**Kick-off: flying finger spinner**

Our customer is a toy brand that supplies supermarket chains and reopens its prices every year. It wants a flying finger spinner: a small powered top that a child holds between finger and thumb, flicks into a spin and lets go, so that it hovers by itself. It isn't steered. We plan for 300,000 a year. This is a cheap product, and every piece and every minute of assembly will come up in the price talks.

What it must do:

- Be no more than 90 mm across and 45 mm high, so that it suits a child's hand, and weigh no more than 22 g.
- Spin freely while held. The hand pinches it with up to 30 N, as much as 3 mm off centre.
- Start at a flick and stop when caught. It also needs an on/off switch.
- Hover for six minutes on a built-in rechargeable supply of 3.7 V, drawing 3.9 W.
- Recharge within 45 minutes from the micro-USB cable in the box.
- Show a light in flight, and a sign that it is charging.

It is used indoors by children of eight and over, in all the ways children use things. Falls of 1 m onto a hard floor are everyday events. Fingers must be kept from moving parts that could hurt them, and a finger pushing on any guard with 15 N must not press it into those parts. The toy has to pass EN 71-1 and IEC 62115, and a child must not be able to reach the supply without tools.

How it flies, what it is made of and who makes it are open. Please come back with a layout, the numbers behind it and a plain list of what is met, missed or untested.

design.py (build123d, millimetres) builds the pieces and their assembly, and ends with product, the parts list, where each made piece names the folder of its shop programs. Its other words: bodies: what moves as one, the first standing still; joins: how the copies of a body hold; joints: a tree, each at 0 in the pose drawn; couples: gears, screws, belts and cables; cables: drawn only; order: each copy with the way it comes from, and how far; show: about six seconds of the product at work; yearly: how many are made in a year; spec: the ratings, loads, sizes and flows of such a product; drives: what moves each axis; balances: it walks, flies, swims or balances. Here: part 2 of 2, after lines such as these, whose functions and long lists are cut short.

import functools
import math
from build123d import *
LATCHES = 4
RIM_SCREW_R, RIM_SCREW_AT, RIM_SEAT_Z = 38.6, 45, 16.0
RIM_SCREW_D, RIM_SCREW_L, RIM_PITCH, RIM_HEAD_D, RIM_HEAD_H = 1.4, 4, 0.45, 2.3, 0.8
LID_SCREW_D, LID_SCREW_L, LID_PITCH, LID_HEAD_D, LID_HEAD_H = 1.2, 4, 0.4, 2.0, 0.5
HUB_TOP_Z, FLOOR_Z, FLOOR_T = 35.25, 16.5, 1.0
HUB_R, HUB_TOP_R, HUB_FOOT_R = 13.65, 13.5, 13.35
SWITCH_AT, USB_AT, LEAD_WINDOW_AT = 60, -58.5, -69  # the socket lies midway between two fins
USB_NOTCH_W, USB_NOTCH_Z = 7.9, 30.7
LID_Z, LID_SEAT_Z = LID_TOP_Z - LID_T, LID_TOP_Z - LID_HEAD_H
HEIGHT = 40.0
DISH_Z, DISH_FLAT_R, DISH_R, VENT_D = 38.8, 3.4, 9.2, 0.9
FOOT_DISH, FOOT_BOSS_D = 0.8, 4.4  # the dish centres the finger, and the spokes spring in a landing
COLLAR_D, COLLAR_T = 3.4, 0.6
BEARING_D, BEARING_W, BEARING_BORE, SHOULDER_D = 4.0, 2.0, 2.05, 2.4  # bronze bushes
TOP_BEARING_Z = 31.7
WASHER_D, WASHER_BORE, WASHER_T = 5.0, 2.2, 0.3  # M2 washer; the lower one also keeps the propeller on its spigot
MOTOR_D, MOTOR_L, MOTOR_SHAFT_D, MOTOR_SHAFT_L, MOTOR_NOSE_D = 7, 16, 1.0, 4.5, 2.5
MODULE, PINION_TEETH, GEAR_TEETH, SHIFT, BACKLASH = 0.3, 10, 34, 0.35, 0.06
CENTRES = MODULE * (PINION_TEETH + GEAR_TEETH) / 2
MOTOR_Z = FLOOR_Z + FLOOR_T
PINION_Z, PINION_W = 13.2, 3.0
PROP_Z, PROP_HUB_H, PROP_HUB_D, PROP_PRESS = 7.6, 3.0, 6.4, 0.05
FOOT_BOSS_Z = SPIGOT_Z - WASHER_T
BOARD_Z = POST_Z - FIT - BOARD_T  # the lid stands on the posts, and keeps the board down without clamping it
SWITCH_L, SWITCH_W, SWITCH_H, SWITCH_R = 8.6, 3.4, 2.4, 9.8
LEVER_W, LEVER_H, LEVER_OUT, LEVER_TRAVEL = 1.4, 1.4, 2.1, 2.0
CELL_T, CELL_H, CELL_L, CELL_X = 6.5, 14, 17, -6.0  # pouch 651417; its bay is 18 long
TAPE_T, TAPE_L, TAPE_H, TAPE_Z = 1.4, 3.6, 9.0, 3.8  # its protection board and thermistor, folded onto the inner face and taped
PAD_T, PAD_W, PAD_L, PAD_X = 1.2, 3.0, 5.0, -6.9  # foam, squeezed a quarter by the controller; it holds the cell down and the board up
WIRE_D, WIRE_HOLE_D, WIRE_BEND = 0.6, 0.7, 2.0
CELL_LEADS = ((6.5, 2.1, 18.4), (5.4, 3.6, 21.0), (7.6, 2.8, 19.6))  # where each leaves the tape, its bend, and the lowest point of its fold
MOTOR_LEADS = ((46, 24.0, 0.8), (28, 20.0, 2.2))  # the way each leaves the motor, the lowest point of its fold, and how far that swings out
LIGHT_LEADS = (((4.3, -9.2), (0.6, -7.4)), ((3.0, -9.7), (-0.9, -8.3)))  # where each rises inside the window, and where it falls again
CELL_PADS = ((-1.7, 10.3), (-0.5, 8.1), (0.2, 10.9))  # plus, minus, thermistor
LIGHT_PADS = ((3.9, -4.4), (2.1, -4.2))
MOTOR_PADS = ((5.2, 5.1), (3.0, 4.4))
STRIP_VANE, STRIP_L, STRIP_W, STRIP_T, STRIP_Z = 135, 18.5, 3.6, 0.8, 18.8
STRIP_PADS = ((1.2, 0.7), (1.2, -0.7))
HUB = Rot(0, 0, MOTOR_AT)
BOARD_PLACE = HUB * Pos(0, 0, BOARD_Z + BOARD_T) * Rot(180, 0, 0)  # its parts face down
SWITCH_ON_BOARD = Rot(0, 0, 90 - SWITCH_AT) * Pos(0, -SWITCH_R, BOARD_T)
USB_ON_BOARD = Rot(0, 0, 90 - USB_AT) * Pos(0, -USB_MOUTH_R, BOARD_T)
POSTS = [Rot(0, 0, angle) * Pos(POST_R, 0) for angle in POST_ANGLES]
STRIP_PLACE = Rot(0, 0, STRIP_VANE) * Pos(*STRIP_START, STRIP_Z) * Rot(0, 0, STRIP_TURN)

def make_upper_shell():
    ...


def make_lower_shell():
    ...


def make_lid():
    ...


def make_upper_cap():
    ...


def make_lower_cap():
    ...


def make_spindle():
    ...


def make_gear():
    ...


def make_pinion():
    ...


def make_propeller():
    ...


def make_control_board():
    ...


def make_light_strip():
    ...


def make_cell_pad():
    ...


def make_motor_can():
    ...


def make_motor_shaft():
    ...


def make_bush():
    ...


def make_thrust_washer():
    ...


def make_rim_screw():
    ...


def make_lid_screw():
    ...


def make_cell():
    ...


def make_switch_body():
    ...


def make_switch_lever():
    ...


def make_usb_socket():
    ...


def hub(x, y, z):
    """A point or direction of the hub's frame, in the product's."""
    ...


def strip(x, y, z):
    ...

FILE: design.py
if __name__ == "__main__":
    motor = HUB * Pos(CENTRES, 0, MOTOR_Z) * Rot(180, 0, 0)
    rotor = HUB * Rot(0, 0, 180)
    cell = HUB * Pos(CELL_X, 0, MOTOR_Z)
    bushes = [Pos(0, 0, FLOOR_Z), Pos(0, 0, TOP_BEARING_Z + BEARING_W) * Rot(180, 0, 0)]
    bush, washer = make_bush(), make_thrust_washer()
    rim_screw, lid_screw = make_rim_screw(), make_lid_screw()
    assembly = Compound(children=[
        Pos() * make_upper_shell(),  # Upper shell-1
        Pos() * make_lower_shell(),  # Lower shell-1
        HUB * make_lid(),  # Hub lid-1
        Pos() * make_upper_cap(),  # Upper cap-1
        Pos() * make_lower_cap(),  # Lower cap-1
        Pos() * make_spindle(),  # Spindle-1
        rotor * make_propeller(),  # Propeller-1
        rotor * make_gear(),  # Gear-1
        HUB * Pos(CENTRES, 0, PINION_Z) * Rot(0, 0, 180 / PINION_TEETH) * make_pinion(),  # Pinion-1
        motor * make_motor_can(),  # Motor can-1
        motor * make_motor_shaft(),  # Motor shaft-1
        *[place * bush for place in bushes],  # Bush
        *[Pos(0, 0, z) * washer for z in (FOOT_BOSS_Z, FLOOR_Z - COLLAR_T - WASHER_T)],  # Thrust washer
        BOARD_PLACE * make_control_board(),  # Control board-1
        BOARD_PLACE * SWITCH_ON_BOARD * make_switch_body(),  # Power switch-1
        BOARD_PLACE * SWITCH_ON_BOARD * make_switch_lever(),  # Switch lever-1
        BOARD_PLACE * USB_ON_BOARD * make_usb_socket(),  # USB socket-1
        cell * Pos(PAD_X - CELL_X, 0, CELL_H) * make_cell_pad(),  # Cell pad-1
        cell * make_cell(),  # Cell-1
        STRIP_PLACE * make_light_strip(),  # Light strip-1
        *[Pos(0, 0, RIM_SEAT_Z) * place * rim_screw for place in PolarLocations(RIM_SCREW_R, LATCHES, RIM_SCREW_AT)],  # Rim screw
        *[HUB * Pos(0, 0, LID_SEAT_Z) * place * lid_screw for place in POSTS],  # Lid screw
    ])

MOTOR = "coreless motor 7 x 16, knurled shaft 1, 3.7 V, 65000 rpm, 0.7 ohm"  # its knurl is not drawn
BUSH = "flanged sintered bronze bush 2 x 4 x 2, flange 4.6 x 0.4, oil-filled"
CELL = "lithium polymer pouch cell 651417, 3.7 V, 100 mAh, 30 C, charge 4 C, with 3 A protection board and 10k thermistor taped on its face"
SWITCH = "slide switch SPDT, 8.6 x 3.4 x 2.4, 2 mm travel, right angle, 0.3 A"
BLACK = "#2b2c30 plastic"
Z, DOWNWARD = [0, 0, 1], [0, 0, -1]
RIM_SCREWS = [f"Rim screw-{k + 1}" for k in range(LATCHES)]
LID_SCREWS = [f"Lid screw-{k + 1}" for k in range(len(POSTS))]


def tapping(d, length, pitch):
    return {"bought": f"thread-forming pan head screw {d} x {length}, cross recess PH00", "material": "steel", "finish": "blackened steel",
            "threads": [{"male": True, "d": d, "pitch": -pitch, "from": [0, 0, 0], "to": [0, 0, -length]}]}


def lead(colour, way):
    return {"d": WIRE_D, "finish": f"{colour} pvc", "through": [["cage", point, heading] for point, heading in way]}


def fold(start, end, z, way, bow=0):
    """Half a turn of a lead between two upright runs, out to the height z: over the top (way 1) or hanging (-1)."""
    a, b = Vector(*start), Vector(*end)
    along, level = (b - a).normalized(), z - way * (b - a).length / 2
    middle = (a + b) / 2 + along.rotate(Axis.Z, -90) * bow
    return [(hub(a.X, a.Y, level), [0, 0, way]), (hub(middle.X, middle.Y, z), hub(*along)), (hub(b.X, b.Y, level), [0, 0, -way])]


def cell_way(pad, y, bend, low):
    """From the cell's tape down to the floor, and up into the board."""
    x, z = CELL_X + CELL_T / 2 + TAPE_T, MOTOR_Z + TAPE_Z + TAPE_H - 1
    return [(hub(x, y, z), hub(1, 0, 0)), (hub(x + bend, y, z - bend), DOWNWARD), *fold((x + bend, y), pad, low, -1), (hub(*pad, BOARD_Z), Z)]


def motor_way(pad, angle, low, bow):
    """From the motor's rear cap over its rim, down beside it, and up into the board."""
    out, top = Vector(1, 0).rotate(Axis.Z, angle), MOTOR_Z + MOTOR_L
    start, crest, down = (Vector(CENTRES, 0) + out * r for r in (1.2, 2.9, 2.9 + WIRE_BEND))
    return [(hub(start.X, start.Y, top - 0.4), hub(out.X, out.Y, 1.7)), (hub(crest.X, crest.Y, top + WIRE_D), hub(*out)), (hub(down.X, down.Y, top + WIRE_D - WIRE_BEND), DOWNWARD),
            *fold((down.X, down.Y), pad, low, -1, bow), (hub(*pad, BOARD_Z), Z)]


def light_way(pad, end, rise, fall):
    """From the strip's inner end through the window in the hub's wall, in two folds, and up into the board."""
    level = STRIP_Z + STRIP_T + WIRE_D / 2
    window = Vector(HUB_R - 1.4, end[1] - 0.1, level).rotate(Axis.Z, LEAD_WINDOW_AT)
    inward = Vector(-1, 0, 0).rotate(Axis.Z, LEAD_WINDOW_AT)
    along = [a - b for a, b in zip(strip(0, 0, 0), strip(1, 0, 0))]
    return [(strip(*end, level - STRIP_Z), along), (hub(*window), hub(*inward)), (hub(*rise, level + WIRE_BEND + 0.2), Z),
            *fold(rise, fall, USB_NOTCH_Z - 2, 1), *fold(fall, pad, level, -1), (hub(*pad, BOARD_Z), Z)]


product = {
    "name": "Flying finger spinner",
    "yearly": 300000,
    "pieces": {
        "Upper shell": {"folder": "upper_shell", "material": "PP", "finish": BLACK},
        "Lower shell": {"folder": "lower_shell", "material": "PP", "finish": BLACK},
        "Hub lid": {"folder": "hub_lid", "material": "ABS", "finish": "black plastic"},
        "Upper cap": {"folder": "upper_cap", "material": "ABS", "finish": BLACK},
        "Lower cap": {"folder": "lower_cap", "material": "ABS", "finish": BLACK},
        "Spindle": {"folder": "spindle", "material": "stainless steel 420", "finish": "stainless steel"},
        "Propeller": {"folder": "propeller", "material": "PP", "finish": "#d9d9de plastic"},
        "Gear": {"folder": "gear", "material": "acetal (POM)", "finish": "white plastic"},
        "Pinion": {"folder": "pinion", "material": "PA6", "finish": "#c9ab5a plastic"},
        "Control board": {"folder": "control_board", "material": "FR4", "finish": "green"},
        "Light strip": {"folder": "light_strip", "material": "FR4", "finish": "white"},
        "Cell pad": {"folder": "cell_pad", "material": "foam", "finish": "black foam"},
        "Motor can": {"bought": MOTOR, "material": "steel, nickel plated", "finish": "nickel", "grams": 2.5},
        "Motor shaft": {"bought": MOTOR, "material": "stainless steel", "finish": "steel", "grams": 0.15},
        "Bush": {"bought": BUSH, "material": "bronze", "finish": "bronze", "grams": 0.13},
        "Thrust washer": {"bought": "ISO7089 M2", "material": "stainless steel", "finish": "stainless steel"},
        "Power switch": {"bought": SWITCH, "material": "steel", "finish": "nickel", "grams": 0.18},
        "Switch lever": {"bought": SWITCH, "material": "PA6", "finish": "#d9b48f plastic", "grams": 0.01},
        "USB socket": {"bought": "micro-USB B socket, right angle, 5 V 1.8 A", "material": "stainless steel", "finish": "nickel", "grams": 0.2},
        "Cell": {"bought": CELL, "material": "foil pouch, lithium polymer", "finish": "silver foil", "grams": 3.0},
        "Rim screw": tapping(RIM_SCREW_D, RIM_SCREW_L, RIM_PITCH),
        "Lid screw": tapping(LID_SCREW_D, LID_SCREW_L, LID_PITCH),
    },
    "bodies": {
        "grip": ["Spindle-1", "Upper cap-1", "Lower cap-1", "Thrust washer-1", "Thrust washer-2"],
        "cage": ["Upper shell-1", "Lower shell-1", "Hub lid-1", "Motor can-1", "Bush-1", "Bush-2", "Control board-1", "Power switch-1", "USB socket-1",
                 "Cell pad-1", "Cell-1", "Light strip-1", *RIM_SCREWS, *LID_SCREWS],
        "rotor": ["Propeller-1", "Gear-1"],
        "armature": ["Motor shaft-1", "Pinion-1"],
        "lever": ["Switch lever-1"],
    },
    "joins": [
        ["Upper cap-1", "Spindle-1", "press"], ["Lower cap-1", "Spindle-1", "press"],
        ["Bush-1", "Upper shell-1", "press"], ["Bush-2", "Hub lid-1", "press"],
        ["Hub lid-1", "Upper shell-1", "press"], ["Motor can-1", "Upper shell-1", "press"], ["Pinion-1", "Motor shaft-1", "press"], ["Propeller-1", "Gear-1", "press"],
        ["Lower shell-1", "Upper shell-1", "snap"], ["Light strip-1", "Upper shell-1", "stake"],
        ["Power switch-1", "Control board-1", "solder"], ["USB socket-1", "Control board-1", "solder"],
        ["Cell pad-1", "Cell-1", "glue"],  # foam tape
    ],
    "joints": [
        {"name": "cage spin", "type": "hinge", "on": "grip", "moves": "cage", "at": [0, 0, FLOOR_Z + BEARING_W / 2], "axis": Z},
        {"name": "propeller", "type": "hinge", "on": "cage", "moves": "rotor", "at": [0, 0, PROP_Z + PROP_HUB_H], "axis": Z},
        {"name": "motor", "type": "hinge", "on": "cage", "moves": "armature", "at": hub(CENTRES, 0, MOTOR_Z), "axis": Z},
        {"name": "switch", "type": "slide", "on": "cage", "moves": "lever", "at": hub(*Vector(SWITCH_R + SWITCH_W / 2, 0, BOARD_Z - SWITCH_H / 2).rotate(Axis.Z, SWITCH_AT)),
         "axis": hub(*Vector(0, -1, 0).rotate(Axis.Z, SWITCH_AT)), "range": [0, LEVER_TRAVEL]},
    ],
    "couples": [{"follows": "motor", "drive": "propeller", "ratio": -GEAR_TEETH / PINION_TEETH, "between": ["Pinion-1", "Gear-1"]}],
    # Fully on at 3.7 V the propeller turns 9,900 rpm one way and the cage 1,800 the other; less the guards' drag they lift about 21 g, and 19 g at 3.5 V.
    "drives": [{"joint": "propeller", "by": ["Motor can-1", "Motor shaft-1"], "rated": 0.0017, "peak": 0.0048, "speed": 70000, "brake": False}],
    "balances": True,
    # Rails and what hangs on them:
    # VBUS   5 V, 0.3 A, from the micro-USB socket to the charger U1. It gives the cell 0.25 A, and only while the cell's thermistor (white lead) reads 0 to 45 C.
    #        Until the cell is full the strip glows red; while VBUS is there the controller keeps the motor off.
    # VBAT   3.7 V, 3 A at most, from the cell and its protection board by its red and black leads to the main transistor Q1.
    # VSW    VBAT behind Q1, whose gate the slide switch pulls down: "off" cuts motor and logic, and with them the flight lights.
    # +3V0   3 V, 5 mA, from the regulator U2: controller U3 and motion sensor U4 on I2C. U4's gyro feels the flick; its 32 g accelerometer reads the cage's speed up to 2,000 rpm.
    # Motor  1.15 A on VSW by its red and blue leads, pulsed by Q2, with the flyback diode D1. U3 reads its back-EMF between pulses, and cuts it in a jam or a catch. No brake, no encoder.
    # Lights 25 mA on VBAT by the strip's red and black leads, switched by Q3.
    # The leads are soldered with the board held outside the hub, the cell's last; their slack folds down beside the motor as the board goes in.
    "cables": [
        *[lead(colour, cell_way(pad, *way)) for colour, pad, way in zip(("red", "black", "white"), CELL_PADS, CELL_LEADS)],
        *[lead(colour, motor_way(pad, *way)) for colour, pad, way in zip(("red", "blue"), MOTOR_PADS, MOTOR_LEADS)],
        *[lead(colour, light_way(pad, end, *way)) for colour, pad, end, way in zip(("red", "black"), LIGHT_PADS, STRIP_PADS, LIGHT_LEADS)],
    ],
    "order": [
        {"put": ["Upper shell-1"]},
        {"put": ["Bush-1"], "from": DOWNWARD, "travel": 12},
        {"group": "motor", "steps": [{"put": ["Motor can-1", "Motor shaft-1"]}, {"put": ["Pinion-1"], "from": DOWNWARD, "travel": 6}]},
        {"put": ["@motor"], "from": Z, "travel": 26},
        {"put": ["Light strip-1"], "from": DOWNWARD, "travel": 12},
        {"group": "cell", "steps": [{"put": ["Cell-1"]}, {"put": ["Cell pad-1"], "from": Z, "travel": 4}]},
        {"put": ["@cell"], "from": Z, "travel": 20},
        {"group": "board", "steps": [{"put": ["Control board-1"]}, {"put": ["Power switch-1", "Switch lever-1"], "from": DOWNWARD, "travel": 5}, {"put": ["USB socket-1"], "from": DOWNWARD, "travel": 5}]},
        {"put": ["@board"], "from": Z, "travel": 8},
        {"group": "lid", "steps": [{"put": ["Hub lid-1"]}, {"put": ["Bush-2"], "from": Z, "travel": 6}]},
        {"put": ["@lid"], "from": Z, "travel": 8},
        {"put": LID_SCREWS, "from": Z, "travel": 8},
        {"put": ["Spindle-1"], "from": DOWNWARD, "travel": 30},
        {"put": ["Upper cap-1"], "from": Z, "travel": 6},
        {"put": ["Thrust washer-2"], "from": DOWNWARD, "travel": 14},
        {"group": "rotor", "steps": [{"put": ["Gear-1"]}, {"put": ["Propeller-1"], "from": DOWNWARD, "travel": 8}]},
        {"put": ["@rotor"], "from": DOWNWARD, "travel": 14},
        {"put": ["Thrust washer-1"], "from": DOWNWARD, "travel": 6},
        {"put": ["Lower cap-1"], "from": DOWNWARD, "travel": 6},
        {"put": ["Lower shell-1"], "from": DOWNWARD, "travel": 18},
        {"put": RIM_SCREWS, "from": Z, "travel": 10},
    ],
    "show": [
        {"move": {"switch": LEVER_TRAVEL}, "seconds": 0.4},
        {"move": {"switch": 0}, "seconds": 0.4},
        {"light": True, "seconds": 0.3},
        {"move": {"cage spin": 180}, "seconds": 1},
        {"move": {"cage spin": 1080, "propeller": -5800}, "seconds": 4, "steady": True},
    ],
    "spec": {"size": [80, 80, HEIGHT], "grams": 20.9, "volts": 3.7, "watts": 3.9, "run_hours": 0.1,
             "loads": [{"on": "Upper cap-1", "newtons": 30, "way": DOWNWARD, "at": [3, 0, DISH_Z]}, {"on": "Lower cap-1", "newtons": 30, "way": Z, "at": [3, 0, FOOT_DISH]}]},
}
